We run parcel hubs and want a six-axis picking robot arm, with its gripper, to take mixed parcels out of bins and set them on conveyors. Our own fitters look after the machines for their whole life.

1. Volume: 1,500 robots a year.
2. Payload: 45 kg at the tool face, gripper included. The wrist must carry load moments of 206 N m on axes 4 and 5, and 127 N m on axis 6.
3. Reach: 2,606 mm from the waist axis to the wrist centre, through a full circle round the base.
4. Speed: 180°/s on axes 1 to 3, 250°/s on 4 and 5, 360°/s on 6.
5. Parcels: padded envelopes and cartons up to 5 kg, with top faces from 200 x 160 mm that may be 20 mm uneven.
6. Return to a taught point within ±1 mm.
7. Base within 650 x 600 mm, connectors included. It bolts to our floor plate, which has four M20 threads at 380 x 440 mm.
8. Mass no more than 650 kg, for our lifting gear.
9. Tool face to ISO 9409-1-100-6-M8, so that other tools fit.
10. Supplies: a separate control cabinet with 400 V servo power, 2.5 kW on average, and air at 5 bar in a 12 mm tube. The cabinet's cables must not be interchangeable.
11. Sealing: IP54, and IP67 for the forearm and wrist, which go into dusty bins.
12. If power or air fails, the arm stays where it is and keeps hold of the parcel.
13. Our fitters must be able to change any motor, or the whole wrist, in the cell with hand tools and a small hoist, and find the zero positions again without measuring equipment.

The maker is a general machine builder with machining, sheet metal, welding, moulding and assembly, and has the usual outside foundries, forges, extruders, gear cutters, heat treaters, platers and drive suppliers.

# The design

**What the reach costs at the shoulder**

The worst case is the arm stretched level. A moment of 206 N m puts the 441 N load 0.467 m beyond axis 5. With J2 standing 150 mm forward of the waist axis, the load hangs 2.456 + 0.467 = 2.92 m from J2 and makes 1,290 N m. I estimate the upper arm, elbow, forearm and wrist at 85, 90, 27 and 18 kg, centred 0.55, 1.15, 1.9 and 2.5 m out. They add 2,420 N m, so J2 holds about 3,700 N m. J3 holds about 1,220 N m.

**Link lengths and layout**

The upper arm is 1,150 mm long. The forearm's axis passes 170 mm above J3 and runs 1,295 mm to the wrist. Reach is 150 + 1,150 + √(170² + 1,295²) = 2,606 mm. The offset leaves room for the J3 drive under the wrist gears.

A parallel linkage would keep the J3 motor low, but that saves only 12.4 kg x 9.81 x 1.15 m = 140 N m at J2 and limits how far the arm folds. A counterbalance isn't needed to hold the load: 3,700 / 141 is 26 N m at a motor rated 30 N m. So the arm is a plain serial one. The upper arm stands to one side of the forearm, which can then fold past it; J3 has 285° of travel.

**Keeping motors out of the wrist**

Motors for J5 and J6 at the wrist would put 8.5 kg at 2.46 m from J2 instead of 1.15 m, or 109 N m more, and would need wires through two more joints in an IP67 zone. I put all three wrist motors in the elbow instead. J4 turns the forearm through a hollow reducer. J5 is driven by a 25 mm tube, and J6 by a 12 mm shaft inside it. No wires go beyond the elbow. The price is a long gear train, and J5 and J6 motors that must also turn when the earlier wrist axes move.

**Six drives**

All the reducers are bought two-stage cycloidal units with their own main bearings. One arc minute at 2.6 m is 0.76 mm, so a planetary box with 3' of play would already miss ±1 mm.

- J1: 42 x 76/24 = 133:1, 3,990 rpm at full speed.
- J2: 141:1, 4,230 rpm.
- J3: 50 x 74/26 = 142:1, 4,270 rpm.
- J4: 41 x 60/24 = 102.5:1, 4,270 rpm.
- J5: 33 x 32/20 x 42/22 = 101:1, 4,280 rpm with J4 also at full speed.
- J6: 41 x 44/23 = 78:1, 4,870 rpm with J4 and J5 also at full speed.

The motors reach 4,500 rpm on J1 to J3 and 5,000 rpm on the wrist. Rated wrist torques are 320, 310 and 200 N m against loads of 206, 206 and 127. The amplifier limits J6 to 350 N m, because of its small mitre gears.

**Castings that carry the load**

At 1,500 a year, sand casting suits the large hollow links. Welded boxes would need many seams and then the same machining. A die can't form the closed, cored inside of a 1.4 m arm. The castings generally have 1.5° draft and 3 mm of stock on machined faces.

The base is cast iron and the turret ductile iron, since weight there does little harm. Every casting beyond J2 is aluminium A356-T6. The upper arm's slim part is about 158 x 97 mm with side walls of 15 mm. Even the full J2 peak of 8,500 N m gives 8,500 / 0.00023 m³ = 37 MPa there. The forearm is thinnest near 880 mm, at 62 mm outside and 54 mm inside radius; the whole J3 peak of 3,700 N m would give about 47 MPa. Sand-cast A356-T6 yields at about 165 MPa, 3.5 times that; fatigue at the openings and bolt holes is still to be worked out.

Eighteen M12 screws join the J2 reducer to the arm. At 70 kN each and a friction of 0.15 they hold 16.9 kN m, twice the peak. Hardened washers spread their load over the aluminium.

Flat covers are laser-cut and gaskets die-cut. Gears are of case-hardened 16MnCr5, with flanks left as cut.

**A full circle without a gap**

A fixed stop would take its own width out of the turn. Here the turret's stop pushes a steel slider 51 mm either way along a pocket in the base. J1 turns ±180° and is stopped about 3° further on.

**Cables through turning joints**

An outside cable loop would catch on bins, so the harness runs inside. At J1 both bundles rise straight from clamps at 60 mm to clamps at 590 and 606 mm. Less the clamps' 15 mm width, the shorter run is 515 mm, and 180° over it is 350°/m. Ordinary ±180°/m robot cable won't do; these wires are bought to ±360°/m.

The J2 motor blocks its own axis, so a cast duct leads the arm bundle round to the outer end. At J3 the bundle passes through the hollow reducer. The two base sockets differ in size and can't be swapped.

**Gripping a soft envelope**

Jaws need free sides, which a parcel in a heap doesn't offer. Four 50 mm suction cups hold 4 x 66 = 264 N. A 5 kg parcel lifted at 1 g needs 98 N, which two cups can still give if it hangs centred under them. Swung round J1 at 180°/s and 2.6 m, it also pulls sideways with 5 x 3.14² x 2.6 = 128 N. At a friction of 0.5 all four cups hold only 0.5 x (264 - 49) = 107 N. The cups span 140 x 172 mm and each has a 25 mm sprung stroke. A saving valve throttles any uncovered cup to a 0.7 mm bleed.

The ejector sucks when its 24 V fails, and a non-return valve keeps the vacuum when air fails. The column's top is cut at 21°, so with the forearm 32° down the wrist bends 37°, not 58°. In return, J6 alone no longer turns a parcel flat.

**Assembly and repair**

The waist is built first, then the upper arm, then the elbow as a unit, the harness, the two long shafts, the forearm and the wrist. The wrist is a closed grease bath that plugs onto splines and is held by twelve M8 screws. Each pinion passes out through its motor's seat. A 6 mm pin finds zero at J1 to J3. At J4 to J6 the reducer stands between the two parts, so a setting bar with two 6 mm pins reaches past it, into a reamed hole on either side. The pin and the three bars come in the robot's tool box and aren't drawn.

**Check against the brief**

1. Volume: sand casting, laser cutting and gear cutting suit 1,500 a year.
2. Payload: wrist moments met. Fully stretched and level, J2's 3,700 N m is 9% over its reducer's 3,400 rating, though under its 8,500 peak. Missed for continuous work there; the arm may pass through. J2 needs a reducer rated for at least 4,000 N m, which covers the 3,700 and a tenth more on the 2,420 N m from my estimated weights; it may be larger and heavier.
3. Reach and full circle: met, 2,606 mm and ±180°.
4. Speeds: met, by the motor speeds above, for the 30% of the time that the motors are rated for; the working cycle has to be checked against that.
5. Parcels: size and unevenness met. The 5 kg is missed at full reach and speed: the cups must hold at least 77 N each. Grip on porous envelopes is to be tested.
6. ±1 mm: to be tested.
7. Base: about 580 x 539 mm over sockets and screw heads. That leaves 70 mm for the cables' plugs, so it is met only with plugs whose cables leave sideways. The anchors match the plate.
8. Mass: met, 574 kg, of which motors and reducers are 204 kg. That leaves 76 kg for the J2 reducer, now 30 kg, and the castings round it to grow.
9. Tool face: threads, dowel hole, 63 mm recess and outside met. The flange is turned to the standard's 125 mm, since at 124 mm a tool that centres on the outside would have 1 mm of play.
10. Supplies: 400 V, air and coded sockets met; mean power to be tested.
11. Sealing: to be tested.
12. Failure: spring-applied brakes and the valves are provided. The J2 brake's hold at 26 N m, and how long a leaky envelope stays up without air, are to be tested. If a cup is uncovered when the air fails, its bleed soon empties the hose: missed there. Each cup tube needs its own non-return valve. How the blow-off gets past it, and how long so small a trapped volume holds, have to be worked out.
13. Repair: access met by the layout, time to be tested. Zero is found by the pin at J1 to J3 and by the setting bars at J4 to J6. Marks lined up by eye would leave 0.5 mm at 62.5 mm radius, or 0.5°. The bars do worst at J5: 0.024 mm from the pins' play, 0.054 mm from the bar's tilt and 0.06 mm from the places of the two holes make 0.14 mm at 74 mm radius, or 0.1°. That is 0.9 mm at the cups, 0.45 m away, so a return to taught points within ±1 mm isn't shown until the errors of all six joints are added up. Grease is drained and the arm propped first. The J4 motor goes in before its two neighbours, so allow for taking them out too.

Other weak spots stay open. The J1 harness has only 3% in hand on twist. J2 and J3 take 250 and 274°/m over their whole free lengths, but more where the bundle lies on the axis, so all three need a life test. The tool hose keeps J4 and J6 within half a turn each way. The vacuum filter sticks out 205 mm from the column's axis, about 190 mm above the cups, and must face away from the wall of a deep bin; the buyer has to give the bins' sizes before I can tell whether it always can.

**An overloaded shoulder and a grip that can let go**

The model that follows still has the 3,400 N m reducer at J2, cup tubes without non-return valves, and 66 N cups. All three changes hold up release, since each answers a need in the brief. The reducer comes first, because the turret and arm castings depend on it.

design.py (build123d, millimetres) builds the pieces and their assembly, and ends with product, the parts list, where each made piece names the folder of its shop programs. Its other words: bodies: what moves as one, the first standing still; joins: how the copies of a body hold; joints: a tree, each at 0 in the pose drawn; stops: copies that meet at the end of a range; couples: gears, screws, belts and cables; followers: pushed along until they touch; springs: their two ends; order: each copy with the way it comes from, and how far; show: about six seconds of the product at work; stands: false if it is held, hung or bolted down; mounted: what a wall, door or bench holds; pushed: stays until it is moved on; part_of: the larger machine; yearly: how many are made in a year; spec: the ratings, loads, sizes and flows of such a product; drives: what moves each axis; tools: tool points with their payload; harnesses: wires and cables with their ends, holds and runs, cut to length. Part 1 of 5:

FILE: design.py
"""Six-axis picking robot, 45 kg payload and 2,606 mm reach, with a four-cup parcel gripper."""

import functools
import math
from collections import namedtuple

from build123d import *


# ---------------------------------------------------------------- kinds of features
PX, NX, PY, NY, PZ, NZ = (1, 0, 0), (-1, 0, 0), (0, 1, 0), (0, -1, 0), (0, 0, 1), (0, 0, -1)
# way: out of the metal, toward the tool.
Pad = namedtuple("Pad", "name way outline corner island stock", defaults=(10, None, 6))  # a milled face
Land = namedtuple("Land", "name way at outer inner stock", defaults=(0, 6))  # a round milled face
Seat = namedtuple("Seat", "name way at steps cored", defaults=(0,))  # a stepped bore: (diameter, depth), ...
Holes = namedtuple("Holes", "name way spots d depth kind sink", defaults=("drilled", None))  # sink: (diameter, height) over the spot
Gland = namedtuple("Gland", "name way at ring")  # the groove for an O-ring: in a face, or with no way round a spigot
Ring = namedtuple("Ring", "bore cord")
Circlip = namedtuple("Circlip", "d thick groove slot lug back hole")
Groove = namedtuple("Groove", "name mouth floor start end")  # turned round z, from the diameter of its mouth to that of its floor
Spline = namedtuple("Spline", "module teeth length run_out")
Gasket = namedtuple("Gasket", "outline window screws d")
Angle = namedtuple("Angle", "foot leg width screws")  # a bent bracket; screws: (across, up) on its leg
Round = namedtuple("Round", "outside inside", defaults=(None,))  # (radius, z) from the bottom up
Spur = namedtuple("Spur", "module teeth start end blank bore key")
Bevel = namedtuple("Bevel", "teeth mate face")
Key = namedtuple("Key", "w h length in_shaft in_hub")
Motor = namedtuple("Motor", "flange thick circle screw pilot shaft out stator brake encoder cap key collar bolt ring")
Bearing = namedtuple("Bearing", "bore outside width")


def sin(angle):
    return math.sin(math.radians(angle))


def cos(angle):
    return math.cos(math.radians(angle))


def polar(radius, angle, centre=(0, 0)):
    return centre[0] + radius * cos(angle), centre[1] + radius * sin(angle)


def circle_of(count, diameter, start=0, centre=(0, 0)):
    return [polar(diameter / 2, start + 360 * k / count, centre) for k in range(count)]


def grid_of(us, vs):
    return [(u, v) for u in us for v in vs]


def box_of(u0, u1, v0, v1):
    return [(u0, v0), (u1, v0), (u1, v1), (u0, v1)]


def around(centre, spots):
    return [(centre[0] + s[0], centre[1] + s[1]) for s in spots]


def window_at(centre, size):
    return around(centre, box_of(-size[0] / 2, size[0] / 2, -size[1] / 2, size[1] / 2))


def both_sides(half):
    return [*half, *((u, -v, *r) for u, v, *r in reversed(half))]


def on_x(x, spots):
    return [(x, s[0], s[1]) for s in spots]


def on_y(y, spots):
    return [(s[0], y, s[1]) for s in spots]


def on_z(z, spots):
    return [(s[0], s[1], z) for s in spots]


def on_plane(plane, spots):
    return [tuple(plane.from_local_coords((s[0], s[1], 0))) for s in spots]


def inset(corners, by):
    """The same outline, each side moved inward."""
    points = [Vector(c[0], c[1]) for c in corners]
    turn = math.copysign(1, sum(a.cross(b).Z for a, b in zip(points, points[1:] + points[:1])))
    moved = []
    for a, b, c in zip(points[-1:] + points, points, points[1:] + points[:1]):
        m, n = (Vector(0, 0, turn).cross(side.normalized()) for side in (b - a, c - b))
        moved.append(tuple(b + (m + n) * (by / (1 + m.dot(n))))[:2])
    return moved


def stepped(z, *runs, edge=0.5, bore=False):
    """A turned outline from z up through (diameter, end), with its outside corners chamfered."""
    way, points = -1 if bore else 1, []
    for k, (d, end) in enumerate(runs):
        r = d / 2
        below, above = (way * (r - runs[j][0] / 2) if 0 <= j < len(runs) else r for j in (k - 1, k + 1))
        points += [(r - way * edge, z), (r, z + edge)] if below > edge else [(r, z)]
        points += [(r, end - edge), (r - way * edge, end)] if above > edge else [(r, end)]
        z = end
    return points


def bored(z, *runs, edge=0.5):
    return stepped(z, *runs, edge=edge, bore=True)


def facets_on(plane, facets):
    """Flat faces (outward way, a point), as seen from a cover's seam."""
    return [(Vector(*(Vector(way).normalized().dot(a) for a in (plane.x_dir, plane.y_dir, plane.z_dir))), plane.to_local_coords(Vector(at))) for way, at in facets]


def footprint(facets):
    """The outline in which a faceted cover meets its seam."""
    points = [Vector(*c) for c in box_of(-900, 900, -900, 900)]
    for way, at in facets:
        kept = []
        for a, b in zip(points, points[1:] + points[:1]):
            da, db = way.dot(a - at), way.dot(b - at)
            kept += [a] * (da <= 0) + ([a + (b - a) * (da / (da - db))] if da * db < 0 else [])
        points = kept
    return [(p.X, p.Y) for p in points]


def with_corners(outline, radius):
    return [(*c, radius) for c in outline]


def notched(corners, screws, half):
    """A counter-clockwise outline, led round the inner side of the screws that stand near it."""
    points = []
    for a, b in zip(corners, corners[1:] + corners[:1]):
        side = Plane((*a, 0), Vector(*b) - Vector(*a), PZ)
        near = sorted((p.X, p.Y + half) for p in (side.to_local_coords(Vector(*s)) for s in screws) if p.Y < 2 * half)
        points += [s[:2] for s in on_plane(side, [(0, 0), *(p for u, v in near for p in ((u - half, 0), (u - half, v), (u + half, v), (u + half, 0)))])]
    return points


def spaced(corners, pitch):
    """Screws round an outline: one at each corner, and more between them at even steps."""
    spots = []
    for a, b in zip(corners, corners[1:] + corners[:1]):
        count = round(math.dist(a, b) / pitch + 0.2)
        spots += [(a[0] + (b[0] - a[0]) * k / count, a[1] + (b[1] - a[1]) * k / count) for k in range(count)]
    return spots


# ---------------------------------------------------------------- skeleton and pose
SHOULDER_X, SHOULDER_Z = 150, 565
UPPER_ARM, ELBOW_OFFSET, FOREARM, WRIST = 1150, 170, 1295, 175
ELBOW_DOWN, WRIST_DOWN, TOOL_TURN = 32, 37, 45
TOOL_LEAN = 90 - ELBOW_DOWN - WRIST_DOWN
SHOULDER = (SHOULDER_X, SHOULDER_Z)

DRAFT, STOCK, LEAD_IN, EDGE_BREAK = 1.5, 3, 0.5, 0.4
PLAY, WIDE_PLAY, SEAT, SLIDE = 0.04, 0.15, 0.01, 0.02  # pilots to 100 across, pilots over 100, seats of bearings (k5, N7), and motor pinions (G6 on h6)
TIGHT = {8: 0.02, 10: 0.03, 12: 0.022, 16: 0.03, 28: 0.03, 40: 0.065, 42: 0.034, 70: 0.04, 100: 0.046}  # press fits by diameter: more than the bore's tolerance
SHEET, GASKET_T, GASKET_GAP, RING_SQUEEZE = 3, 1, 0.8, 0.2
G1_8, G1_4 = 9.73, 13.16
PITCH = {3: 0.5, 4: 0.7, 5: 0.8, 6: 1, 8: 1.25, G1_8: 0.907, 10: 1.5, 12: 1.75, G1_4: 1.337, 16: 2, 20: 2.5}
CLEAR = {3: 3.4, 4: 4.5, 5: 5.5, 6: 6.6, 8: 9, 10: 11, 12: 13.5, 16: 17.5, 20: 24}
# Mastering: with the upper arm upright and the forearm level, a ground pin drops into two reamed holes across each of J1, J2 and J3.
# Across J4, J5 and J6 a setting bar from the tool box drops its two pins into a radial hole on either side, 104, 25 and 62.5 mm apart along the axis.
ZERO_PIN = 6


def zero_pin(way, at, depth):
    return Holes("zero pin", way, [at], ZERO_PIN, depth, "reamed")


# ---------------------------------------------------------------- bought units
KEY_4, KEY_5, KEY_8, KEY_10 = Key(4, 4, 12, 2.5, 1.8), Key(5, 5, 12, 3, 2.3), Key(8, 7, 20, 4, 3.3), Key(10, 8, 28, 5, 3.3)  # DIN 6885 A
B6001, B6201, B6901, B6804, B6906, B6808 = Bearing(12, 28, 8), Bearing(12, 32, 10), Bearing(12, 24, 6), Bearing(20, 32, 7), Bearing(30, 47, 9), Bearing(40, 52, 7)
HK1210, CUP_OVERSIZE = Bearing(12, 16, 10), 0.03
GEARBOX_SEAL, J6_GEAR_SEAL, WRIST_SEAL, MITRE_SHAFT_SEAL, SEALING_CAP = Bearing(35, 47, 7), Bearing(12, 28, 7), Bearing(32, 47, 7), Bearing(12, 22, 7), Bearing(0, 40, 7)  # DIN 3760
ANVIL_CAP, ANVIL_CAP_X = Bearing(0, 28, 7), 51  # it closes the bore through which an anvil backs the J6 gear's bearing
DOWEL_D, DOWEL_L, DIAMOND_LAND, DIAMOND_ANGLE = 8, 20, 2.2, 30
DIAMOND_NECK = Groove("grinding relief", DOWEL_D, 5, DOWEL_L / 2, DOWEL_L / 2 + 1)
CIRCLIP_12, CIRCLIP_47 = Circlip(12, 1, 11.5, 1.1, 3.3, 1.8, 1.7), Circlip(47, 1.75, 49.5, 1.85, 6.4, 4.4, 2.5)  # DIN 471, DIN 472
WASHER_8, WASHER_12, WASHER_20 = Bearing(8.4, 16, 1.6), Bearing(13, 24, 2.5), Bearing(21, 37, 3)  # ISO 7089
WASHER_SEAT = WASHER_8.outside + 1
WASHER_4, COPPER_RING = Bearing(4.3, 12, 1), Bearing(10.2, 13.5, 1)  # ISO 7093, DIN 7603
MAIN_MOTOR = Motor(174, 18, 200, 12, 114.3, 35, 60, 135, 50, 45, 80, KEY_10, 8, 12, Ring(111, 2))
ELBOW_MOTOR = Motor(130, 13, 145, 8, 110, 24, 32, 95, 35, 35, 80, KEY_8, 6, 8, Ring(107, 2))
WRIST_MOTOR = Motor(90, 9, 100, 6, 80, 14, 36, 76, 30, 30, 56, KEY_5, 6, 5, Ring(77, 2))
SOCKET_OUT, MOTOR_PILOT_L = 10, 5.5
HOSE_D, TURRET_BUNDLE, ARM_BUNDLE = 12, 14, 17
CLIP_W, CLIP_T = 15, 2.2  # rubber-lined steel P-clips
CLIP_AXIS, CLIP_REACH = ({d: d / 2 + more for d in (HOSE_D, TURRET_BUNDLE, ARM_BUNDLE)} for more in (2.8, 8.5))
# Each pinion slides onto its motor's keyed shaft by hand; a draw bolt and an end washer clamp it against the collar.
END_WASHERS = {motor: Round(stepped(0, size, edge=0.3), [(CLEAR[motor.bolt] / 2, z) for z in (0, size[1])]) for motor, size in ((MAIN_MOTOR, (44, 5)), (ELBOW_MOTOR, (31, 3)), (WRIST_MOTOR, (19, 3)))}

# ---------------------------------------------------------------- base
BASE_H, FOOT_H, BASE_REAR, BASE_SIDE, BASE_SEAT_Z = 148, 32, -316, -261, 165
BASE_WALL = both_sides([(230, 160), (158, 180), (156, 267), (-150, 267), (-156, 184), (-224, 184), (-228, 267), (-278, 267), (-282, 214), (-342, 204)])
BASE_FOOT = both_sides([(224, 236), (200, 262), (-262, 262)])
BASE_ROOM = both_sides([(212, 148), (140, 166), (136, 190), (-134, 190), (-140, 168), (-300, 168)])
BASE_SCOOP = [(-128, 160), (-84, 114), (48, 114), (92, 160)]
ANCHORS, ANCHOR_SEAT = grid_of((190, -190), (220, -220)), FOOT_H - 2
EYES, EYE_Z = grid_of((122, -252), (238, -238)), 130
EYE_LEDGES, BASE_RECESS = [(97, 175, 208), (-296, -210, 207)], {160: [(240, 70), (217, 48)], -10: [(240, 28), (228, 16)]}
REAR_PLATE, REAR_WINDOW = box_of(-192, 192, 10, 140), box_of(-164, 164, 30, 120)
SIDE_PLATE, SIDE_WINDOW = box_of(-92, 56, 10, 104), box_of(-68, 32, 30, 84)
REAR_SCREWS = grid_of((-180, -60, 60, 180), (19, 131))
SIDE_SCREWS = inset(SIDE_PLATE, 10)
BASE_GASKET = Gasket(with_corners(SIDE_PLATE, 5), with_corners(SIDE_WINDOW, 12), SIDE_SCREWS, 6)
# The turret's waist stop takes a slider along to either end of its pocket, so that J1 turns a full 360 degrees and is stopped 3 degrees further on.
STOP_X, STOP_Z, STOP_TRAVEL, STOP_PLAY, KEEPER_T, J1_PIN = -264, 185, 51, 0.3, 6, (-211, 30)
SLIDER_FOOT, SLIDER_POST, SLIDER_R, SLIDER_POST_R = (36, 100, 12), (22, 40, 53), 10, 3  # across, along, high
KEEPER, KEEPER_SCREWS = box_of(-38, 38, -116, 116), grid_of((-28, 28), (-104, -20, 20, 104))
STOP_PAD, STOP_POCKET = Plane((STOP_X, 0, STOP_Z)), (SLIDER_FOOT[0] + 2 * STOP_PLAY, SLIDER_FOOT[1] + 2 * STOP_TRAVEL, SLIDER_FOOT[2] + STOP_PLAY)
J1_CARRIER_D, J1_CARRIER_Z, J1_CASE_D, J1_FLANGE_D, J1_FLANGE_Z = 260, 159, 312, 376, 240
J1_CARRIER_BOLTS = circle_of(12, 204, 15)
J1_CASE_BOLTS = circle_of(12, 352, 24)
J1_PIPE_Z, J1_PIPE_SCREWS = 149, circle_of(4, 93, 45)
J1_PIPE = Round(stepped(0, (104 - WIDE_PLAY, 5), (70, 169), edge=1), bored(0, (62, 169), edge=1.5))
J1_PIPE_CUTS = dict(screws=Holes("screws", NZ, on_z(0, J1_PIPE_SCREWS), CLEAR[5], 7), ring=Gland("O-ring groove", NZ, (0, 0, 0), Ring(77, 2)))
BRACKET, BRACKET_HOLES, BRACKET_CLAMP = box_of(0, 84, -14, 14), [(10, 0), (30, 0)], (72, 0)
EARTH_AT, LUG_T = (20, -26), 1  # beside a cable bracket
# Both bundles are clamped upright under the waist pipe, as low as their bend over the floor allows; clamp screws and earth screw face the rear opening.
BASE_BRACKET, BASE_ANGLE, BASE_EARTH = Plane((82, 0, 118), NX, NZ), Angle(70, 68, 72, [(28, 58), (-28, 58)]), Plane((-260, 0, 108), NZ, NX)
BASE_CUTS = dict(
    sole=Pad("sole", NZ, on_z(0, box_of(-340, 250, -278, 278)), 25, on_z(0, box_of(-270, 180, -130, 130))),
    clamp=Pad("cable bracket pad", NZ, on_plane(BASE_BRACKET, box_of(-10, 50, -26, 26))),
    earth=Holes("earth screw", NX, [tuple(BASE_EARTH.origin)], 8, 14, "tapped", (20, 4)),
    clamp_screws=Holes("cable bracket", NZ, on_plane(BASE_BRACKET, BRACKET_HOLES), 6, 12, "tapped"),
    carrier=Holes("J1 reducer", NZ, on_z(131, J1_CARRIER_BOLTS), CLEAR[16], 40, sink=(28, 5)),
    top=Land("reducer boss", PZ, (0, 0, BASE_SEAT_Z), 340, 70),
    seat=Seat("J1 reducer seat", PZ, (0, 0, BASE_SEAT_Z), [(J1_CARRIER_D, BASE_SEAT_Z - J1_CARRIER_Z), (104, BASE_SEAT_Z - J1_PIPE_Z)], 68),
    pipe=Holes("cable pipe", PZ, on_z(J1_PIPE_Z, J1_PIPE_SCREWS), 5, 10, "tapped"),
    anchors=Holes("anchor bolts", PZ, on_z(ANCHOR_SEAT, ANCHORS), CLEAR[20], FOOT_H, sink=(40, 4)),
    eyes=Holes("lifting eyes", PZ, on_z(EYE_Z, EYES), 12, 25, "tapped", (34, 4)),
    stop=Pad("stop pad", PZ, on_plane(STOP_PAD, box_of(-66, 86, -180, 180)), 25),
    slider=Pad("stop slider pocket", PZ, on_plane(STOP_PAD.offset(-STOP_POCKET[2]), window_at((0, 0), STOP_POCKET)), SLIDER_R, stock=STOP_POCKET[2]),
    keeper=Holes("stop keeper", PZ, on_plane(STOP_PAD, KEEPER_SCREWS), 6, 13, "tapped"),
    zero=zero_pin(PZ, (*J1_PIN, STOP_Z), 12),
    rear=Pad("connector plate face", NX, on_x(BASE_REAR, box_of(-235, 235, -20, 170)), 25, stock=8),
    rear_screws=Holes("connector plate", NX, on_x(BASE_REAR, REAR_SCREWS), 6, 11, "tapped"),
    side=Pad("side plate face", NY, on_y(BASE_SIDE, box_of(-98, 62, -14, 126)), stock=8),
    side_screws=Holes("side plate", NY, on_y(BASE_SIDE, SIDE_SCREWS), 6, 11, "tapped"))
SOCKET_6B, SOCKET_10B, SOCKET_16B = 70, 83, 103  # heavy-duty bulkhead housings, from screw to screw
SOCKET_CUTOUT = {SOCKET_6B: (35, 52), SOCKET_10B: (35, 65), SOCKET_16B: (35, 86)}
SOCKET_SCREWS = {size: grid_of((-16, 16), (-size / 2, size / 2)) for size in SOCKET_CUTOUT}
BASE_SOCKETS = {SOCKET_10B: (-100, 75), SOCKET_16B: (-20, 75)}  # two sizes, so that the cabinet's cables can't be swapped
BASE_AIR, BATTERY_AT = (40, 50), (120, 75)
REAR_GASKET = Gasket(with_corners(REAR_PLATE, 5), with_corners(REAR_WINDOW, 12), REAR_SCREWS, 6)
BATTERY_CUTOUT, BATTERY_SCREWS = (74, 74), grid_of((-43, 43), (-30, 30))

# ---------------------------------------------------------------- gears
BACKLASH = 0.025  # in modules, off each gear's teeth; the flanks stay as hobbed and hardened, not ground
BEVEL_MODULE, BEVEL_RELIEF = 2, 0.02
MITRE, J5_PINION, J5_WHEEL = Bevel(17, 17, 6), Bevel(20, 32, 9), Bevel(32, 20, 9)
MITRE_BACK, WHEEL_BACK, QUILL_SHOULDER, QUILL_END = 34, 40, 44, 142  # from the cones' apex
J5_STUB_D, J5_STUB_AT, J5_KEY = 16, 21, KEY_5._replace(length=16)  # the bevel wheel's seat on the J5 reducer's input
# Involute splines at both ends of the two long wrist shafts; they are hobbed as deep as gear teeth
TUBE_SPLINE, ROD_SPLINE, SPLINE_PLAY, SPLINE_FLOAT = Spline(1, 23, 16, 14), Spline(0.5, 21, 16, 6), 0.04, 0.5


def over_tips(spline):
    return spline.module * (spline.teeth + 2)


def spline_bore(spline):
    return spline.module * (spline.teeth - 1.5)


def neck(spline, start):
    return Groove("hob run-out", over_tips(spline), spline.module * (spline.teeth - 2.5) - 0.2, start, start + spline.run_out)


def circlip_groove(clip, start):
    return Groove("circlip groove", clip.d, clip.groove, start, start + clip.slot)


def spur(module, teeth, start, end, bore, key, below=(), above=(), inside=None):
    """A gear's sizes: teeth from start to end, hubs (diameter, end) below and above them."""
    runs = [*below, (module * (teeth + 2), end), *above]
    return Spur(module, teeth, start, end, Round(stepped(0, *runs), bored(0, *(inside or [(bore, runs[-1][1])])) if bore else None), bore, key)


def motor_pinion(motor, module, teeth, start, end, hub):
    """It is counterbored for the end washer, down to 1 mm from the shaft's end."""
    bore, room = motor.shaft + SLIDE, 2 * END_WASHERS[motor].outside[1][0] + 1
    return spur(module, teeth, start, end, bore, motor.key, [(hub, start)], inside=[(bore, motor.out - motor.collar + 1), (room, end)])


J1_GEAR = spur(3, 76, 10, 36, 100 - TIGHT[100], KEY_10, [(130, 10)])
J1_PINION = motor_pinion(MAIN_MOTOR, 3, 24, 42, 72, 56)
J3_GEAR = spur(2, 74, 6, 26, 70 - TIGHT[70], KEY_8, [(92, 6)])
J3_PINION = motor_pinion(ELBOW_MOTOR, 2, 26, 14, 38, 42)
# The three wrist gears nest: the J5 gear runs in two spaced bearings in the J4 gear's hub, the J6 gear between a fixed bearing in the wall and one that floats in the J5 gear (H6).
J4_STUB_D, J4_STUB_AT, GEAR_BEARING_AT, GEAR_SPACER_L, J6_NOSE = 42, 37, 10, 9, 46
J4_GEAR = spur(2, 60, 8, 24, J4_STUB_D - TIGHT[J4_STUB_D], KEY_4, [(62, 8)], [(62, 52)], [(B6906.outside - SEAT, J4_STUB_AT), (J4_STUB_D - TIGHT[J4_STUB_D], 52)])
J4_GEAR_GROOVE, J6_GEAR_NECK = circlip_groove(CIRCLIP_47, GEAR_BEARING_AT - CIRCLIP_47.slot), neck(ROD_SPLINE, J6_NOSE)
J4_PINION = motor_pinion(WRIST_MOTOR, 2, 24, 62, 77, 28)
J5_GEAR = spur(2, 42, 0, 14, spline_bore(TUBE_SPLINE), None, above=[(GEARBOX_SEAL.bore, 25), (B6906.bore + SEAT, 52.5)],
               inside=[(B6804.outside + SEAT, B6804.width + 0.5), (J6_GEAR_SEAL.outside - SEAT, 16), (spline_bore(TUBE_SPLINE), 52.5)])
J5_SPUR_PINION = motor_pinion(WRIST_MOTOR, 2, 22, 39, 53, 28)
J6_GEAR = spur(2, 44, 11, 24, 0, None, [(B6804.bore + SEAT, B6804.width), (23, 11)],
               [(23, 29), (B6804.bore + SEAT, 36), (J6_GEAR_SEAL.bore, J6_NOSE), (over_tips(ROD_SPLINE), J6_GEAR_NECK.end + ROD_SPLINE.length)])
J6_PINION = motor_pinion(WRIST_MOTOR, 2, 23, 18, 34, 28)
FORK_HUB, FORK_END_WASHER = 16, Round(stepped(0, (19, 3), edge=0.3), [(CLEAR[4] / 2, z) for z in (0, 3)])  # a draw bolt pulls each fork gear on, with no load on the bearings
FORK_GEAR = spur(2, 20, 4, 18, 12, KEY_4, [(15, 1), (20, 4)], inside=[(12, FORK_HUB), (20, 18)])
IDLER = spur(2, 22, 0, 14, 24, None, inside=[(21, 2), (24 - SEAT, 14)])
REDUCTION = dict(J1=42, J2=141, J3=50, J4=41, J5=33, J6=41)


def centres(a, b):
    return a.module * (a.teeth + b.teeth) / 2


# ---------------------------------------------------------------- turret
J1_MOTOR_ANGLE, J1_MOTOR_Z, J1_GEAR_Z = 249, 348, 262
J1_MOTOR_AT = polar(centres(J1_GEAR, J1_PINION), J1_MOTOR_ANGLE)
J1_PINION_ROOM_D, J1_PINION_ROOM_Z, J1_PINION_ROOM_H, J1_PINION_ROOM_R = 86, 265, 94, 4
J1_BLIND_BOLTS = [bolt for bolt in J1_CASE_BOLTS if math.dist(bolt, J1_MOTOR_AT) < J1_PINION_ROOM_D]  # these two end under the floor of the pinion's grease room
TABLE_Z, WALL_RIGHT, WALL_LEFT, WALL_R, J2_MOTOR_Y = 228, -22, 20, 174, -25
TABLE = [(0, 220), (196, 220), (202, 232), (202, 256), (196, 262), (168, 269), (160, 277), (158, 308), (143, 325), (0, 325)]
TURRET_WALL = [(190, 250), (310, 500), (150, 600), (-170, 420), (-170, 250)]
COVER_SLOPE, COVER_ROLL, COVER_WALL, COVER_FLANGE = 57, 5, 5, 6
TURRET_SEAM = Plane(Pos(SHOULDER_X, -47, 664) * Rot(0, -COVER_ROLL, 0) * Rot(COVER_SLOPE, 0, 0))
TURRET_FACETS = facets_on(TURRET_SEAM, [
    (PZ, (0, 0, 666)), ((-0.38, -0.03, 1), (0, -292, 666)), (NY, (0, -292, 0)), ((-0.22, -1, 0), (-8, -292, 0)), ((1, -1.15, 0), (178, -292, 0)), ((1, -0.09, 0), (261, -40, 0)),
    ((-1, -0.06, 0), (-212, -40, 0)), ((0.07, -0.7, -0.8), (150, -244, 360)), ((0.8, -0.5, -0.62), (246, -228, 500))])
TURRET_FOOT = footprint(TURRET_FACETS)
TURRET_RIM, TURRET_MOUTH, TURRET_COVER_SCREWS = inset(TURRET_FOOT, -19), inset(TURRET_FOOT, 4), spaced(inset(TURRET_FOOT, -10), 105)
TURRET_GASKET = Gasket(with_corners(TURRET_RIM, 6), with_corners(TURRET_MOUTH, 3), TURRET_COVER_SCREWS, 6)
TUNNEL, TUNNEL_END = box_of(-92, 48, 304, 420), 222
TUNNEL_ROOM, TUNNEL_SCREWS = box_of(-72, 28, 322, 408), grid_of((-80, 36), (340, 390))
J2_CASE_D, J2_SPIGOT_D, J2_CARRIER_D = 298, 246, 226
J2_CASE_BOLTS = circle_of(16, 272, 11.25)
FRONT_BUFFER = Plane((196, 50, 326), PY, (cos(20), 0, sin(20)))
REAR_BUFFER = Plane((-76, 50, 584), PX, PZ)
WAIST_STOP, WAIST_STOP_T, WAIST_STOP_SCREWS = both_sides([(274, 14), (240, 18), (240, 58), (198, 58)]), 20, [(221, -36), (221, 36)]
GREASE_ANGLES, GREASE_R = (68, 112), 146
GREASE_PORTS = [polar(GREASE_R, a, SHOULDER) for a in GREASE_ANGLES]
WALL_HOLES = [polar(156, a, SHOULDER) for a in (56, 80, 100, 124)]
WALL_PADS, WALL_PAD_R, WALL_PAD_Y, NECK_RIBS = ((-12, -2), (14, 24)), 160, WALL_RIGHT - 3, (-60, 60)
J2_PIN_R = 157
TURRET_BRACKET = Plane((56, -200, 372), PY, PZ)
# Both bundles rise straight from the waist pipe to clamps high on the wall, and take J1's twist over that whole height.
# Beyond these clamps they are at rest: one comes down to the cable bracket, the other past the return clamp to the tunnel.
RISE_CLAMPS, RETURN_CLAMP = on_y(J2_MOTOR_Y, grid_of((3,), (590, 606))), (-160, -10, 470)  # their screws
CLAMP_BOSS_D, CLAMP_BOSS_H, CLAMP_SPOT_D = 20, 24, 24
TUNNEL_FLARE = {6: box_of(-66, 26, 350, 402), -22: box_of(-134, 46, 342, 510)}  # by y: the tunnel's mouth is eased where the bundles pass its edges
TURRET_CUTS = dict(
    under=Land("underside", NZ, (0, 0, TABLE_Z), 500, 340),
    seat=Seat("J1 reducer seat", NZ, (0, 0, TABLE_Z), [(J1_FLANGE_D, J1_FLANGE_Z - TABLE_Z)], 264),
    seal=Seat("J1 pipe seal seat", NZ, (0, 0, 304), [(90, 10), (78, 30)], 60),
    case=Holes("J1 reducer", NZ, on_z(J1_FLANGE_Z, [bolt for bolt in J1_CASE_BOLTS if bolt not in J1_BLIND_BOLTS]), 12, 34, "tapped"),
    blind_case=Holes("J1 reducer, under the pinion", NZ, on_z(J1_FLANGE_Z, J1_BLIND_BOLTS), 12, 19, "tapped"),
    stop=Holes("waist stop", NZ, on_z(TABLE_Z, WAIST_STOP_SCREWS), 12, 35, "tapped"),  # bolted from below
    j1_zero=zero_pin(NZ, (*J1_PIN, TABLE_Z), 19),
    j1_pad=Pad("J1 motor pad", PZ, on_z(J1_MOTOR_Z, box_of(-144, 37, -230, -62)), 6, stock=10),
    j1_seat=Seat("J1 motor pilot", PZ, (*J1_MOTOR_AT, J1_MOTOR_Z), [(MAIN_MOTOR.pilot, 6)], 76),
    j1_motor=Holes("J1 motor", PZ, on_z(J1_MOTOR_Z, circle_of(4, MAIN_MOTOR.circle, 45, J1_MOTOR_AT)), 12, 35, "tapped"),
    clamp=Pad("cable bracket pad", PZ, on_plane(TURRET_BRACKET, box_of(-12, 56, -44, 28))),
    earth=Holes("earth screw", PZ, on_plane(TURRET_BRACKET, [EARTH_AT]), 5, 12, "tapped"),
    j1_vent=Holes("J1 grease outlet", PZ, [(84, 68, 319)], G1_8, 17, "tapped", (16, 4)),
    j1_inlet=Holes("J1 grease inlet", PY, [(0, 157, 286)], G1_8, 11, "tapped", (16, 5)),
    j1_way=Holes("J1 grease way", PY, [(0, 157, 286)], 6, 40),
    clamp_screws=Holes("cable bracket", PZ, on_plane(TURRET_BRACKET, BRACKET_HOLES), 6, 12, "tapped"),
    rear_buffer=Holes("rear buffer", PZ, [tuple(REAR_BUFFER.origin)], 10, 24, "tapped", (50, 5)),
    left=Land("J2 reducer face", PY, (SHOULDER_X, WALL_LEFT, SHOULDER_Z), 306, 90),
    j2_seat=Seat("J2 reducer seat", PY, (SHOULDER_X, WALL_LEFT, SHOULDER_Z), [(J2_SPIGOT_D, 16.5)], 96),
    j2_case=Holes("J2 reducer", PY, on_y(WALL_LEFT, [(SHOULDER_X + u, SHOULDER_Z + v) for u, v in J2_CASE_BOLTS]), 12, 22, "tapped"),
    j2_zero=zero_pin(PY, (SHOULDER_X, WALL_LEFT, SHOULDER_Z + J2_PIN_R), WALL_LEFT - WALL_RIGHT + 2),
    tunnel=Pad("tunnel end", PY, on_y(TUNNEL_END, inset(TUNNEL, -12)), 16),  # the duct plate goes on with flange sealant that isn't drawn
    duct=Holes("duct plate", PY, on_y(TUNNEL_END, TUNNEL_SCREWS), 8, 16, "tapped"),
    j2_pad=Pad("J2 motor pad", NY, on_y(J2_MOTOR_Y, box_of(62, 238, 477, 651)), 6),
    j2_pilot=Seat("J2 motor pilot", NY, (SHOULDER_X, J2_MOTOR_Y, SHOULDER_Z), [(MAIN_MOTOR.pilot, 29)], 96),
    rise_clamps=Holes("rise clamps", NY, RISE_CLAMPS, 6, 11, "tapped", (CLAMP_SPOT_D, STOCK + 1)),
    return_clamp=Holes("return clamp", NY, [RETURN_CLAMP], 6, 11, "tapped", (CLAMP_SPOT_D, STOCK + 1)),
    j2_motor=Holes("J2 motor", NY, on_y(J2_MOTOR_Y, circle_of(4, MAIN_MOTOR.circle, 45, SHOULDER)), 12, 20, "tapped"),
    grease=Holes("J2 grease ports", NY, on_y(WALL_RIGHT + 1, GREASE_PORTS), G1_8, 15, "tapped", (20, 3)),
    spare=Holes("accessory threads", NY, on_y(WALL_RIGHT + 1, WALL_HOLES), 6, 11, "tapped", (14, 3)),
    pads=Holes("accessory pads", NY, on_y(WALL_PAD_Y, [polar(WALL_PAD_R, a, SHOULDER) for pad in WALL_PADS for a in pad]), 6, 11, "tapped"),
    front_buffer=Holes("front buffer", tuple(FRONT_BUFFER.z_dir), [tuple(FRONT_BUFFER.origin)], 10, 24, "tapped", (50, 40)),
    rim=Pad("cover seam", tuple(TURRET_SEAM.z_dir), on_plane(TURRET_SEAM, inset(TURRET_RIM, -4)), 10, on_plane(TURRET_SEAM, inset(TURRET_MOUTH, 8))),
    cover=Holes("cover", tuple(TURRET_SEAM.z_dir), on_plane(TURRET_SEAM, TURRET_COVER_SCREWS), 6, 12, "tapped"))


def cover_cuts(rim, screws, d):
    return dict(seam=Pad("seam", NZ, on_z(0, inset(rim, -19)), 25, on_z(0, inset(rim, 30))), screws=Holes("screws", PZ, on_z(COVER_FLANGE, screws), CLEAR[d], COVER_FLANGE + 2, sink=(d + 5.5, 25)))


TURRET_COVER_CUTS = cover_cuts(TURRET_RIM, TURRET_COVER_SCREWS, 6)

# The cable duct leads from the tunnel to the outer end of the J2 axis; its x runs down from that axis.
DUCT_SLOPE, DUCT_PLATE_T = 50, 6
DUCT_PLANE = Plane((SHOULDER_X, TUNNEL_END, SHOULDER_Z), (-cos(DUCT_SLOPE), 0, -sin(DUCT_SLOPE)), PY)
DUCT_FACETS = facets_on(DUCT_PLANE.offset(DUCT_PLATE_T), [
    (PY, (0, 302, 0)), ((0, 0.05, -1), (0, 220, 306)), ((-1, 0.05, 0), (-94, 220, 0)), ((-0.64, 0.05, 0.66), (-94, 220, 424)), ((0, 0.05, 1), (0, 220, 622)),
    ((0.7, 0.05, 0.7), (190, 220, 605)), ((1, 0.05, 0), (207, 220, 0)), ((0.82, 0.05, -0.57), (207, 220, 530)), ((0.6, 1, 0.7), (150, 296, 565)), ((0.82, 1, -0.57), (110, 302, 450)), ((-0.64, 1, 0.66), (20, 302, 495))])
DUCT_FOOT = footprint(DUCT_FACETS)
DUCT_SCREWS, DUCT_SCREW_SEAT = [(62, -58), (62, 61), (196, -70), (196, 75)], 39 - GASKET_GAP
DUCT_GASKET = Gasket(with_corners(DUCT_FOOT, 6), with_corners(notched(inset(DUCT_FOOT, 6), DUCT_SCREWS, 10), 3), DUCT_SCREWS, 6)
DUCT_WINDOW, DUCT_CLAMP = inset(TUNNEL_ROOM, 4), (146, CLIP_REACH[ARM_BUNDLE])
WINDOW_CLAMP = (196, CLIP_REACH[ARM_BUNDLE])  # holds the bundle off the window's edge
DUCT_CUTS = dict(seam=Pad("seam", NZ, on_z(0, inset(DUCT_FOOT, -19)), 25), screws=Holes("screws", PZ, on_z(DUCT_SCREW_SEAT, DUCT_SCREWS), CLEAR[6], DUCT_SCREW_SEAT + 2, sink=(12, 42)))

# ---------------------------------------------------------------- upper arm: z along it from J2
ARM_PARTING = 150
HUB_R, HUB_IN, HUB_OUT, HUB_SEAT_Y, HUB_POCKET_Y, SNOUT_D, SNOUT_END = 166, 64, 168, 72, 104, 104, 219
HEAD_R, HEAD_IN, HEAD_OUT, HEAD_FLOOR, HATCH_Y = 114, 108, 196, 130, 212
# z, half width, inner face, outer face, inner bevel, outer bevel
ARM_FLARE = [(40, 150, 70, 164, 10, 6), (135, 130, 77, 174, 12, 7), (230, 103, 88, 190, 13, 8), (325, 86, 97, 202, 14, 8), (420, 80, 101, 206, 14, 8)]
ARM_BEAM = [ARM_FLARE[-1], (800, 79, 110, 208, 14, 8), (925, 80, 111, 208, 14, 8), (1030, 110, 112, 193, 16, 6), (UPPER_ARM, 111, 112, 193, 6, 6)]
ARM_ROOM = [(190, 50, 104, 168), (420, 64, 116, 191), (925, 64, 125, 193), (1030, 84, 128, 180), (1110, 74, 130, 180)]
HUB_POCKET = [(54, -20), polar(156, -22), polar(158, -3), polar(158, 17), polar(155, 36), (84, 86), (54, 68)]
HUB_POCKETS = [HUB_POCKET, [(-u, v) for u, v in HUB_POCKET], [*(polar(157, a) for a in range(210, 331, 20)), (56, -44), (24, -58), (-24, -58), (-56, -44)]]
J2_CARRIER_BOLTS = [polar(r, a + k * step) for a in (9, 171, 270) for r, step in ((77, 18.5), (102, 14)) for k in (-1, 0, 1)]
J3_CARRIER_D, J3_CARRIER_BOLTS, J3_PIPE_SCREWS = 172, circle_of(16, 136, 11.25), circle_of(4, 71, 45)
J3_PIPE = Round(stepped(0, (82, 5), (50, 147), edge=1), bored(0, (44, 147), edge=1))
J3_PIPE_CUTS = dict(screws=Holes("screws", NZ, on_z(0, J3_PIPE_SCREWS), CLEAR[5], 7))
HATCH, HATCH_SCREWS = box_of(-73, 73, 110, 268), grid_of((-60, 60), (124, 252))
HEAD_COVER_LOW, HEAD_PLUG = -114, (-58, 44)
HEAD_SCREWS = [*(polar(101, a) for a in (22, 68, 112, 158)), (-101, -48), (101, -48), (-62, -103), (62, -103)]
HEAD_COVER_R = HEAD_R - 3
HEAD_COVER = [(-HEAD_COVER_R, -62), (-70, HEAD_COVER_LOW), (70, HEAD_COVER_LOW), (HEAD_COVER_R, -62)]  # below its half circle
HEAD_GASKET = Gasket([*with_corners(HEAD_COVER, 3), *with_corners([(HEAD_COVER_R, HEAD_COVER_R), (-HEAD_COVER_R, HEAD_COVER_R)], HEAD_COVER_R - 0.5)],
                     [(-88, -40, 20), (-46, -104, 6), (46, -104, 6), (88, -40, 20), (88, 88, 87), (-88, 88, 87)], HEAD_SCREWS, 6)
HATCH_GASKET = Gasket(with_corners(HATCH, 5), with_corners(inset(HATCH, 25), 12), HATCH_SCREWS, 6)
V_RING = Bearing(95, 107, 9)  # on the snout; its lip runs on the duct plate
# A lug on the gearbox cover meets a rubber pad on either flank of the arm, just past each end of J3's travel.
J3_STOP, J3_STOP_SLOPE, J3_STOP_Y, STOP_RUBBER_T = (97, 976), 16, 124, 8  # the rear seat mirrors the front one
STOP_RUBBER = Gasket(with_corners(window_at((0, 0), (44, 26)), 4), None, [], 0)
J3_PIN_R, PLATE_BOSS_Y = 143, 97.5
ARM_LUG = [(54, 270), (90, 270), (94, 196), (54, 196)]
GATE_PAD = box_of(-26, 26, -HUB_R - 1, 6 - HUB_R)
ARM_BRACKET = Plane((0, 122, 150), PZ, PY)
HEAD_BRACKET, HEAD_BRACKET_HOLES = Plane((0, 140, UPPER_ARM - 92), NZ, PY), [(0, -34), (0, 34)]
HEAD_TONGUE, HEAD_CLAMP = both_sides([(142, 26), (30, 26), (9, 43), (-9, 43)]), (132, CLIP_REACH[ARM_BUNDLE])
HEAD_WINDOW = box_of(-48, 48, UPPER_ARM - 105, UPPER_ARM - 60)
ARM_CUTS = dict(
    hub=Land("hub face", NY, (0, HUB_IN, 0), 340, 180),
    hub_seat=Seat("J2 reducer seat", NY, (0, HUB_IN, 0), [(J2_CARRIER_D, HUB_SEAT_Y - HUB_IN)]),
    head=Land("head face", NY, (0, HEAD_IN, UPPER_ARM), 236, 130),
    head_seat=Seat("J3 reducer seat", NY, (0, HEAD_IN, UPPER_ARM), [(J3_CARRIER_D, 4), (50 + PLAY, 27)]),
    j2_zero=zero_pin(NY, (0, HUB_IN, J2_PIN_R), 12),
    j3_zero=zero_pin(NY, (0, HEAD_IN + 3, UPPER_ARM - J3_PIN_R), 10),
    plate_boss=Holes("plate boss", NY, on_y(PLATE_BOSS_Y, grid_of((-20,), (390, 412))), 5, 8, "tapped"),
    hub_bolts=Holes("J2 reducer", PY, on_y(HUB_POCKET_Y - 2, J2_CARRIER_BOLTS), CLEAR[12], 32, sink=(26, 12)),
    snout=Land("cable snout", PY, (0, SNOUT_END, 0), 150, 60, 14),
    v_ring=Land("V-ring seat", PY, (0, TUNNEL_END - V_RING.width, 0), 150, V_RING.bore, V_RING.width),
    hatch=Pad("hatch face", PY, on_y(HATCH_Y, inset(HATCH, -16)), 16),
    hatch_screws=Holes("hatch", PY, on_y(HATCH_Y, HATCH_SCREWS), 6, 12, "tapped"),
    clamp=Pad("cable bracket pad", PY, on_plane(ARM_BRACKET, box_of(-8, 52, -40, 22))),
    earth=Holes("earth screw", PY, on_plane(ARM_BRACKET, [EARTH_AT]), 5, 12, "tapped"),
    clamp_screws=Holes("cable bracket", PY, on_plane(ARM_BRACKET, BRACKET_HOLES), 6, 12, "tapped"),
    cover=Pad("head cover face", PY, on_y(HEAD_OUT, box_of(-130, 130, UPPER_ARM - 132, UPPER_ARM + 130)), 16),
    cover_screws=Holes("head cover", PY, on_y(HEAD_OUT, [(u, UPPER_ARM + v) for u, v in [*HEAD_SCREWS, (-96, -104), (96, -104)]]), 6, 12, "tapped"),
    floor=Land("head floor", PY, (0, HEAD_FLOOR, UPPER_ARM), 164, 40),
    head_bolts=Holes("J3 reducer", PY, on_y(HEAD_FLOOR, [(u, UPPER_ARM + v) for u, v in J3_CARRIER_BOLTS]), CLEAR[12], 20),
    head_clamp=Pad("head bracket pads", PY, on_plane(HEAD_BRACKET, box_of(-12, 13, -48, 48)), 6),
    head_clamp_screws=Holes("head bracket", PY, on_plane(HEAD_BRACKET, HEAD_BRACKET_HOLES), 6, 12, "tapped"),
    ring=Gland("O-ring groove", PY, (0, HEAD_FLOOR, UPPER_ARM), Ring(55, 2)),
    pipe=Holes("cable pipe", PY, on_y(HEAD_FLOOR, [(u, UPPER_ARM + v) for u, v in J3_PIPE_SCREWS]), 5, 10, "tapped"))

# ---------------------------------------------------------------- elbow: from J3, x along the forearm
ELBOW_PARTING, ELBOW_LEFT, ELBOW_RIGHT, ELBOW_SIDE, ELBOW_FRONT = -10, 106, -126, -195, 124
J3_FACE, J3_CASE_D, J3_SPIGOT_D, J3_CASE_BOLTS = 62, 252, 204, circle_of(14, 228)
J3_MOTOR_AT, J3_MOTOR_Y, J3_GEAR_Y = (-centres(J3_GEAR, J3_PINION), 0), -12, 36
MOTOR_BOX = [(ELBOW_FRONT + 7, -66, 8), (ELBOW_FRONT + 7, 48, 8), (44, 48, 20), (-70, 122, 20), (-154, 120, 20), (-232, 64, 20), (-214, -100, 80), (-50, -92, 60)]
SIDE_COVER = [(*c, max(r[2] - 6, 5)) for c, r in zip(inset(MOTOR_BOX, 7), MOTOR_BOX)]
SIDE_COVER_SCREWS = [(-216, 56), (-149, 104), (-75, 106), (-18, 69), (42, 32), (114, 32), (114, -52), (36, -64), (-50, -76), (-138, -80), (-204, -36)]
ELBOW_WINDOW = [(*c, max(r[2] - 22, 8)) for c, r in zip(inset(MOTOR_BOX, 23), MOTOR_BOX)]
SIDE_GASKET = Gasket(SIDE_COVER, ELBOW_WINDOW, SIDE_COVER_SCREWS, 6)
HOOD_SLOPE, HOOD_TOP, HOOD_PADS = 30, 284, [window_at((x, -10), (30, 160)) for x in (-60, 20)]
HOOD_SEAM = Plane(Pos(ELBOW_FRONT, 0, 294) * Rot(0, -HOOD_SLOPE, 0))
HOOD_FACETS = facets_on(HOOD_SEAM, [
    (PZ, (0, 0, HOOD_TOP)), ((-0.9, 0, 1), (-92, 0, HOOD_TOP)), ((-1, 0, 0.36), (-198, 0, 108)), ((-0.015, 1, 0.026), (ELBOW_FRONT, 92, 294)), ((-0.015, -1, 0.026), (ELBOW_FRONT, -112, 294)),
    ((-1, 1, 0.36), (-160, 92, 130)), ((-1, -1, 0.36), (-160, -112, 130))])
HOOD_FOOT = footprint(HOOD_FACETS)
HOOD_RIM, HOOD_SCREWS = inset(HOOD_FOOT, -14), spaced(inset(HOOD_FOOT, -6.5), 88)
HOOD_CUTS = cover_cuts(HOOD_RIM, HOOD_SCREWS, 5)
HOOD_GASKET = Gasket(with_corners(HOOD_RIM, 6), with_corners(inset(HOOD_FOOT, 5), 3), HOOD_SCREWS, 5)
GEAR_BOX = [(ELBOW_FRONT + 6, 20, 6), (ELBOW_FRONT + 6, 304, 6), (-218, 103, 6), (-212, 44, 14), (-110, 20, 20)]
GEAR_BOX_LEFT = ELBOW_LEFT - 8
GEAR_ROOM = [(-103, 64), (-8, 64), (81.5, 156), (81.5, 268), (-100, 268)]
MOTOR_X, GEAR_FLOOR_X, J6_GEAR_X, J5_GEAR_X, J4_GEAR_X = 40, 62, 55, 84, 99
WRIST_MOTOR_ANGLE = dict(J4=226.5, J5=151, J6=56)
WRIST_PAIRS = dict(J4=(J4_GEAR, J4_PINION), J5=(J5_GEAR, J5_SPUR_PINION), J6=(J6_GEAR, J6_PINION))
WRIST_MOTOR_AT = {j: polar(centres(*WRIST_PAIRS[j]), a, (0, ELBOW_OFFSET)) for j, a in WRIST_MOTOR_ANGLE.items()}
MOTOR_PAD, MOTOR_PAD_R = 95, 25
GEAR_COVER, GEAR_COVER_T, J4_FACE = [(-124, 48), (56, 48), (104, 100), (104, 290), (-124, 290)], 16, 170
GEAR_COVER_SCREWS = [(-113, 60), (-113, 170), (-113, 266), (-64, 277), (44, 277), (92, 266), (92, 211), (94, 147), (30, 62)]
J3_LUG_ANGLE, J3_LUG, J3_LUG_Y = 27.5, both_sides([(228, 30), (212, 30), (192, 5)]), (88, 138)  # out from J3, and across
J3_LUG_WEB, J3_LUG_ROOT, COVER_RIBS = [(66, 66), (103, 66), (103, 130), (90, 130), (66, 98)], [(46, 96), (72, 78), (100, 126), (78, 134)], (90, 160)
USER_PLATE, USER_WINDOW = box_of(-182, 18, -61, 45), box_of(-166, -28, -48, 32)
USER_SCREWS, USER_SOCKET, USER_AIR = [*grid_of((-175, 8), (-46, 30)), (-90, 38), (-90, -54)], (-140, -8), (-48, 8)
USER_GASKET = Gasket(with_corners(USER_PLATE, 5), with_corners(inset(USER_WINDOW, 1), 9), USER_SCREWS, 6)
# The elbow's clamp stands on the J3 axis, as far from the arm as the side cover allows, so that the twist has length.
ELBOW_BRACKET, ELBOW_ANGLE, ELBOW_EARTH_AT = Plane((84, -20, -20), NX, NY), Angle(76, 114, 20, [(-4.5, 104)]), (20, -19)
# The ejector stands behind the user plate; its vacuum port and its exhaust pass through the plate.
EJECTOR_BODY, EJECTOR_L, EJECTOR_SCREWS, EJECTOR_EXHAUST = box_of(-11, 11, -52, 14), 90, [(0, -17), (0, -46)], (0, -32)  # from the vacuum port
EJECTOR_BOSSES, EJECTOR_SUPPLY, EJECTOR_SOCKET = {18: (0, 0), 14: EJECTOR_EXHAUST}, (-21, -36, -50), (-21, 0, -40)
EJECTOR_PORTS = [Holes("vacuum", PZ, [(0, 0, 4)], G1_4, 10), Holes("exhaust", PZ, [(*EJECTOR_EXHAUST, 4)], G1_8, 8), Holes("screws", PZ, on_z(0, EJECTOR_SCREWS), 4, 10)]
ELBOW_RIBS, ELBOW_PLUGS = (152, 200), [(62, 226), (83, 206)]
SIDE_PADS = [box_of(-20, 96, 96, 124), box_of(-20, 96, 166, 194)]
ELBOW_CUTS = dict(
    j3_face=Land("J3 reducer face", PY, (0, J3_FACE, 0), 270, 150, 48),
    j3_seat=Seat("J3 reducer seat", PY, (0, J3_FACE, 0), [(J3_SPIGOT_D, 12)], 150),

    seal=Seat("J3 pipe seal seat", PY, (0, 8, 0), [(72, 12), (58, 27)], 40),
    j3_case=Holes("J3 reducer", PY, on_y(J3_FACE, J3_CASE_BOLTS), 10, 20, "tapped"),
    zero=zero_pin(PY, (0, J3_FACE - 2, -J3_PIN_R), 50),
    grease=Holes("gearbox grease ports", PY, on_y(ELBOW_LEFT - 9, ELBOW_PLUGS), G1_8, 20, "tapped", (18, 3)),
    j3_grease=Holes("J3 grease ports", NY, on_y(-8, grid_of((-22,), (-46, 46))), G1_8, 19, "tapped", (16, 3)),
    side=Pad("side cover face", NY, on_y(ELBOW_SIDE, box_of(-250, 150, -115, 140)), 25),
    side_screws=Holes("side cover", NY, on_y(ELBOW_SIDE, SIDE_COVER_SCREWS), 6, 11, "tapped"),
    j3_pad=Pad("J3 motor pad", NY, on_y(J3_MOTOR_Y, box_of(-162.5, -37.5, -58.5, 58.5)), 6),
    j3_pilot=Seat("J3 motor pilot", NY, (J3_MOTOR_AT[0], J3_MOTOR_Y, 0), [(ELBOW_MOTOR.pilot, 6), (60, 46)]),
    j3_motor=Holes("J3 motor", NY, on_y(J3_MOTOR_Y, circle_of(4, ELBOW_MOTOR.circle, 45, J3_MOTOR_AT)), 8, 14, "tapped"),
    clamp=Pad("cable bracket pad", NY, on_plane(ELBOW_BRACKET, box_of(-6, 48, -28, 14)), 6),
    earth=Holes("earth screw", NY, on_plane(ELBOW_BRACKET, [ELBOW_EARTH_AT]), 5, 12, "tapped"),
    clamp_screws=Holes("cable bracket", NY, on_plane(ELBOW_BRACKET, BRACKET_HOLES), 6, 12, "tapped"),
    pads=Holes("equipment pads", NY, on_y(ELBOW_RIGHT - 4, grid_of((-6, 82), (110, 180))), 8, 10, "tapped", (16, 3)),
    front=Pad("front face", PX, on_x(ELBOW_FRONT, [(-215, -84), (24, -84), (24, 44), (125, 44), (125, 320), (-215, 320)]), 10, stock=14),
    gear_floor=Land("gear bearing boss", PX, (GEAR_FLOOR_X, 0, ELBOW_OFFSET), 56),
    gear_seat=Seat("J6 gear bearing seat", PX, (GEAR_FLOOR_X, 0, ELBOW_OFFSET), [(B6804.outside - SEAT, B6804.width), (ANVIL_CAP.outside, GEAR_FLOOR_X - MOTOR_X + 4)]),
    retainers=Holes("bearing retainers", PX, on_x(GEAR_FLOOR_X, [polar(20.5, a, (0, ELBOW_OFFSET)) for a in (15, 255)]), 4, 9, "tapped"),
    **{j: Seat(j + " motor pilot", PX, (GEAR_FLOOR_X, *at), [(WRIST_MOTOR.pilot, 26)]) for j, at in WRIST_MOTOR_AT.items()},
    motors=Holes("wrist motors", PX, on_x(GEAR_FLOOR_X, [s for at in WRIST_MOTOR_AT.values() for s in circle_of(4, WRIST_MOTOR.circle, 45, at)]), 6, 27, "tapped"),
    gear_cover=Holes("gearbox cover", PX, on_x(ELBOW_FRONT, GEAR_COVER_SCREWS), 8, 17, "tapped"),
    dowels=Holes("gearbox cover dowels", PX, on_x(ELBOW_FRONT, [(-113, 225), (92, 180)]), DOWEL_D, 11, "reamed"),
    user=Holes("user plate", PX, on_x(ELBOW_FRONT, USER_SCREWS), 6, 11, "tapped"),
    access=Holes("driver holes for the lower J4 motor screws", NX, on_x(-208, circle_of(4, WRIST_MOTOR.circle, 45, WRIST_MOTOR_AT["J4"])[2:]), G1_8, 16, "tapped", (12, 20)),
    rim=Pad("hood seam", tuple(HOOD_SEAM.z_dir), on_plane(HOOD_SEAM, box_of(-410, 20, -136, 116)), 10, on_plane(HOOD_SEAM, box_of(-320, -44, -105, 85)), 10),
    hood=Holes("hood", tuple(HOOD_SEAM.z_dir), on_plane(HOOD_SEAM, HOOD_SCREWS), 5, 12, "tapped"))
J4_CASE_D, J4_SPIGOT_D, J4_CASE_END, J4_OUTPUT_D, J4_OUTPUT_END = 172, 132, 254, 120, 262
J4_CASE_BOLTS, J4_OUTPUT_BOLTS = circle_of(12, 152, 15), circle_of(10, 92, 18)
GEAR_COVER_CUTS = dict(
    back=Pad("joint face", NX, on_x(ELBOW_FRONT, box_of(-145, 125, 28, 310)), 25),  # metal to metal, with flange sealant that isn't drawn
    dowels=ELBOW_CUTS["dowels"]._replace(way=NX, depth=10.5),
    boss=Land("J4 reducer face", PX, (J4_FACE, 0, ELBOW_OFFSET), 188, 110),
    seat=Seat("J4 reducer seat", PX, (J4_FACE, 0, ELBOW_OFFSET), [(J4_SPIGOT_D, 48)], 116),
    case=Holes("J4 reducer", PX, on_x(J4_FACE, [(u, ELBOW_OFFSET + v) for u, v in J4_CASE_BOLTS]), 8, 18, "tapped"),
    screws=Holes("gearbox cover", PX, on_x(ELBOW_FRONT + 10, GEAR_COVER_SCREWS), CLEAR[8], 12, sink=(WASHER_SEAT, 40)))
J4_ZERO = zero_pin(NZ, (J4_FACE - 9, 0, ELBOW_OFFSET - 93), 11)

# ---------------------------------------------------------------- forearm: x along J4, from above J3
ADAPTER_X, FOREARM_ROOT, ROOT_FLANGE, ROOT_D, FOREARM_END, END_D = 257, 296, 320, 166, 1130, 134
FOREARM_TUBE = [(64, 560), (62, 880, 2000), (57, 1020, 300), (END_D / 2, 1100, 60)]
FOREARM_BORE = [(40, 280), (40, 318), (56, 345), (54, 880), (46, 1000), (30, 1050), (21, 1105), (21, 1150)]
ROOT_BOLTS = circle_of(12, 147, 15)
WRIST_BOLTS = [polar(56, a + step) for a in (45, 135, 225, 315) for step in (-17, 0, 17)]
FOREARM_PADS, PAD_TOP, PAD_HOLES = (540, 875), 67, (-26, 26)
ROOT_DOWEL, WRIST_DOWEL = (0, 73), (0, 56)
ADAPTER = Round(stepped(0, (ROOT_D, FOREARM_ROOT - ADAPTER_X), (120 - WIDE_PLAY, FOREARM_ROOT - ADAPTER_X + 4), edge=1), bored(0, (J4_OUTPUT_D, J4_OUTPUT_END - ADAPTER_X), (60, FOREARM_ROOT - ADAPTER_X + 4)))
ADAPTER_CUTS = dict(
    bolts=Holes("J4 reducer", PZ, on_z(30, J4_OUTPUT_BOLTS), CLEAR[8], 27, sink=(WASHER_SEAT, 14)),
    forearm=Holes("forearm", PZ, on_z(FOREARM_ROOT - ADAPTER_X, ROOT_BOLTS), 8, 22, "tapped"),
    dowel=Holes("dowel", PZ, on_z(FOREARM_ROOT - ADAPTER_X, [ROOT_DOWEL]), DOWEL_D, 11, "reamed"),
    ring=Gland("O-ring groove", PZ, (0, 0, FOREARM_ROOT - ADAPTER_X), Ring(124, 2)))
ADAPTER_ZERO = zero_pin(NY, (0, -ROOT_D / 2, 8), 10)
FOREARM_CUTS = dict(
    root=Land("root face", NX, (FOREARM_ROOT, 0, 0), 176, 70, 8),
    root_seat=Seat("root pilot", NX, (FOREARM_ROOT, 0, 0), [(120, 5)], 76),
    root_dowel=Holes("root dowel", NX, on_x(FOREARM_ROOT, [ROOT_DOWEL]), DOWEL_D, 11, "reamed"),
    root_bolts=Holes("root flange", NX, on_x(FOREARM_ROOT, ROOT_BOLTS), CLEAR[8], 28),
    end=Land("wrist face", PX, (FOREARM_END, 0, 0), 144, 30, 8),
    end_seat=Seat("wrist pilot", PX, (FOREARM_END, 0, 0), [(70, 6)], 38),
    end_ring=Gland("O-ring groove", PX, (FOREARM_END, 0, 0), Ring(77, 2)),
    end_dowel=Holes("wrist dowel", PX, on_x(FOREARM_END, [WRIST_DOWEL]), DOWEL_D, 11, "reamed"),
    end_bolts=Holes("wrist flange", PX, on_x(FOREARM_END, WRIST_BOLTS), CLEAR[8], 20),
    **{f"pad_{x}": Pad("mounting pad", PZ, on_z(PAD_TOP, box_of(x - 20, x + 20, -50, 50))) for x in FOREARM_PADS},
    pads=Holes("mounting pads", PZ, on_z(PAD_TOP, grid_of(FOREARM_PADS, PAD_HOLES)), 6, 12, "tapped"))
END_FLANGE, ROOT_SEAT_D, ROOT_BEVEL = 16, 130, 1
HOSE_ARM, HOSE_ARM_T, CLIP_SCREW_Y = box_of(-11, 11, -36, 84), 6, 74

# ---------------------------------------------------------------- wrist body: from the wrist centre
WRIST_FACE, SPIGOT_L = FOREARM_END - FOREARM, 5.5
BARREL_D, BARREL_END, DISC_D, DISC_IN, DISC_OUT, J5_CARRIER_D, J5_CARRIER_Y = 88, 61, 148, -46, -62, 126, -58
J5_CARRIER_BOLTS = [polar(53, a) for a in range(-120, 121, 24)]
CARTRIDGE_D, CARTRIDGE_IN, CARTRIDGE_OUT, CARTRIDGE_END_PLAY = 40, MITRE_BACK, 78, 0.1
# The cartridge is tight only between its two bearings, so that the press fit leaves them their clearance; the fit (H7 on u6) still holds in warm aluminium.
# The inner bearing locates the shaft, and the outer one has end play in its seat.
CARTRIDGE = Round(stepped(0, (CARTRIDGE_D - PLAY, 12), (CARTRIDGE_D + TIGHT[40], 27), (CARTRIDGE_D + SEAT, 44)), bored(0, (B6201.outside, B6201.width), (28, 44 - B6201.width - CARTRIDGE_END_PLAY), (B6201.outside, 44)))
CROSS_SHAFT_Y, CROSS_SHAFT_L, CROSS_KEYS = 14, 79, (10, 71.5)
CROSS_COLLAR_D, CROSS_COLLAR = 17, (CARTRIDGE_IN + B6201.width - CROSS_SHAFT_Y, CARTRIDGE_OUT - B6201.width - CROSS_SHAFT_Y)  # both inner rings are clamped against it
CROSS_SHAFT = Round(stepped(0, (B6201.bore + SEAT, CROSS_COLLAR[0]), (CROSS_COLLAR_D, CROSS_COLLAR[1]), (B6201.bore + SEAT, CROSS_SHAFT_L)))
CROSS_THREAD = Holes("draw bolt", PZ, [(0, 0, CROSS_SHAFT_L)], 4, 10, "tapped")
SPACER_L = 50  # between the quill's bearings
OUTER_SPACERS = {length: Round(stepped(0, (B6906.outside - PLAY, length)), bored(0, (41, length))) for length in (SPACER_L, GEAR_SPACER_L)}
INNER_SPACERS = {length: Round(stepped(0, (35, length)), bored(0, (B6906.bore + 0.2, length))) for length in (SPACER_L, GEAR_SPACER_L)}
# The wrist is a closed unit: the coupling sleeve and the mitre shaft leave it through a lip seal each, and end in splines.
COUPLING_X, COUPLING_L, TAIL_PLAY = -(QUILL_SHOULDER + 2 * B6906.width + SPACER_L), 70, 0.1
TAIL_BEARING_X, MITRE_SHAFT_SEAL_X, NEEDLE_X, WRIST_SEAL_X = -QUILL_END - B6001.width, 4 - QUILL_END, -MITRE_BACK - 1 - HK1210.width, WRIST_FACE - SPIGOT_L + 1
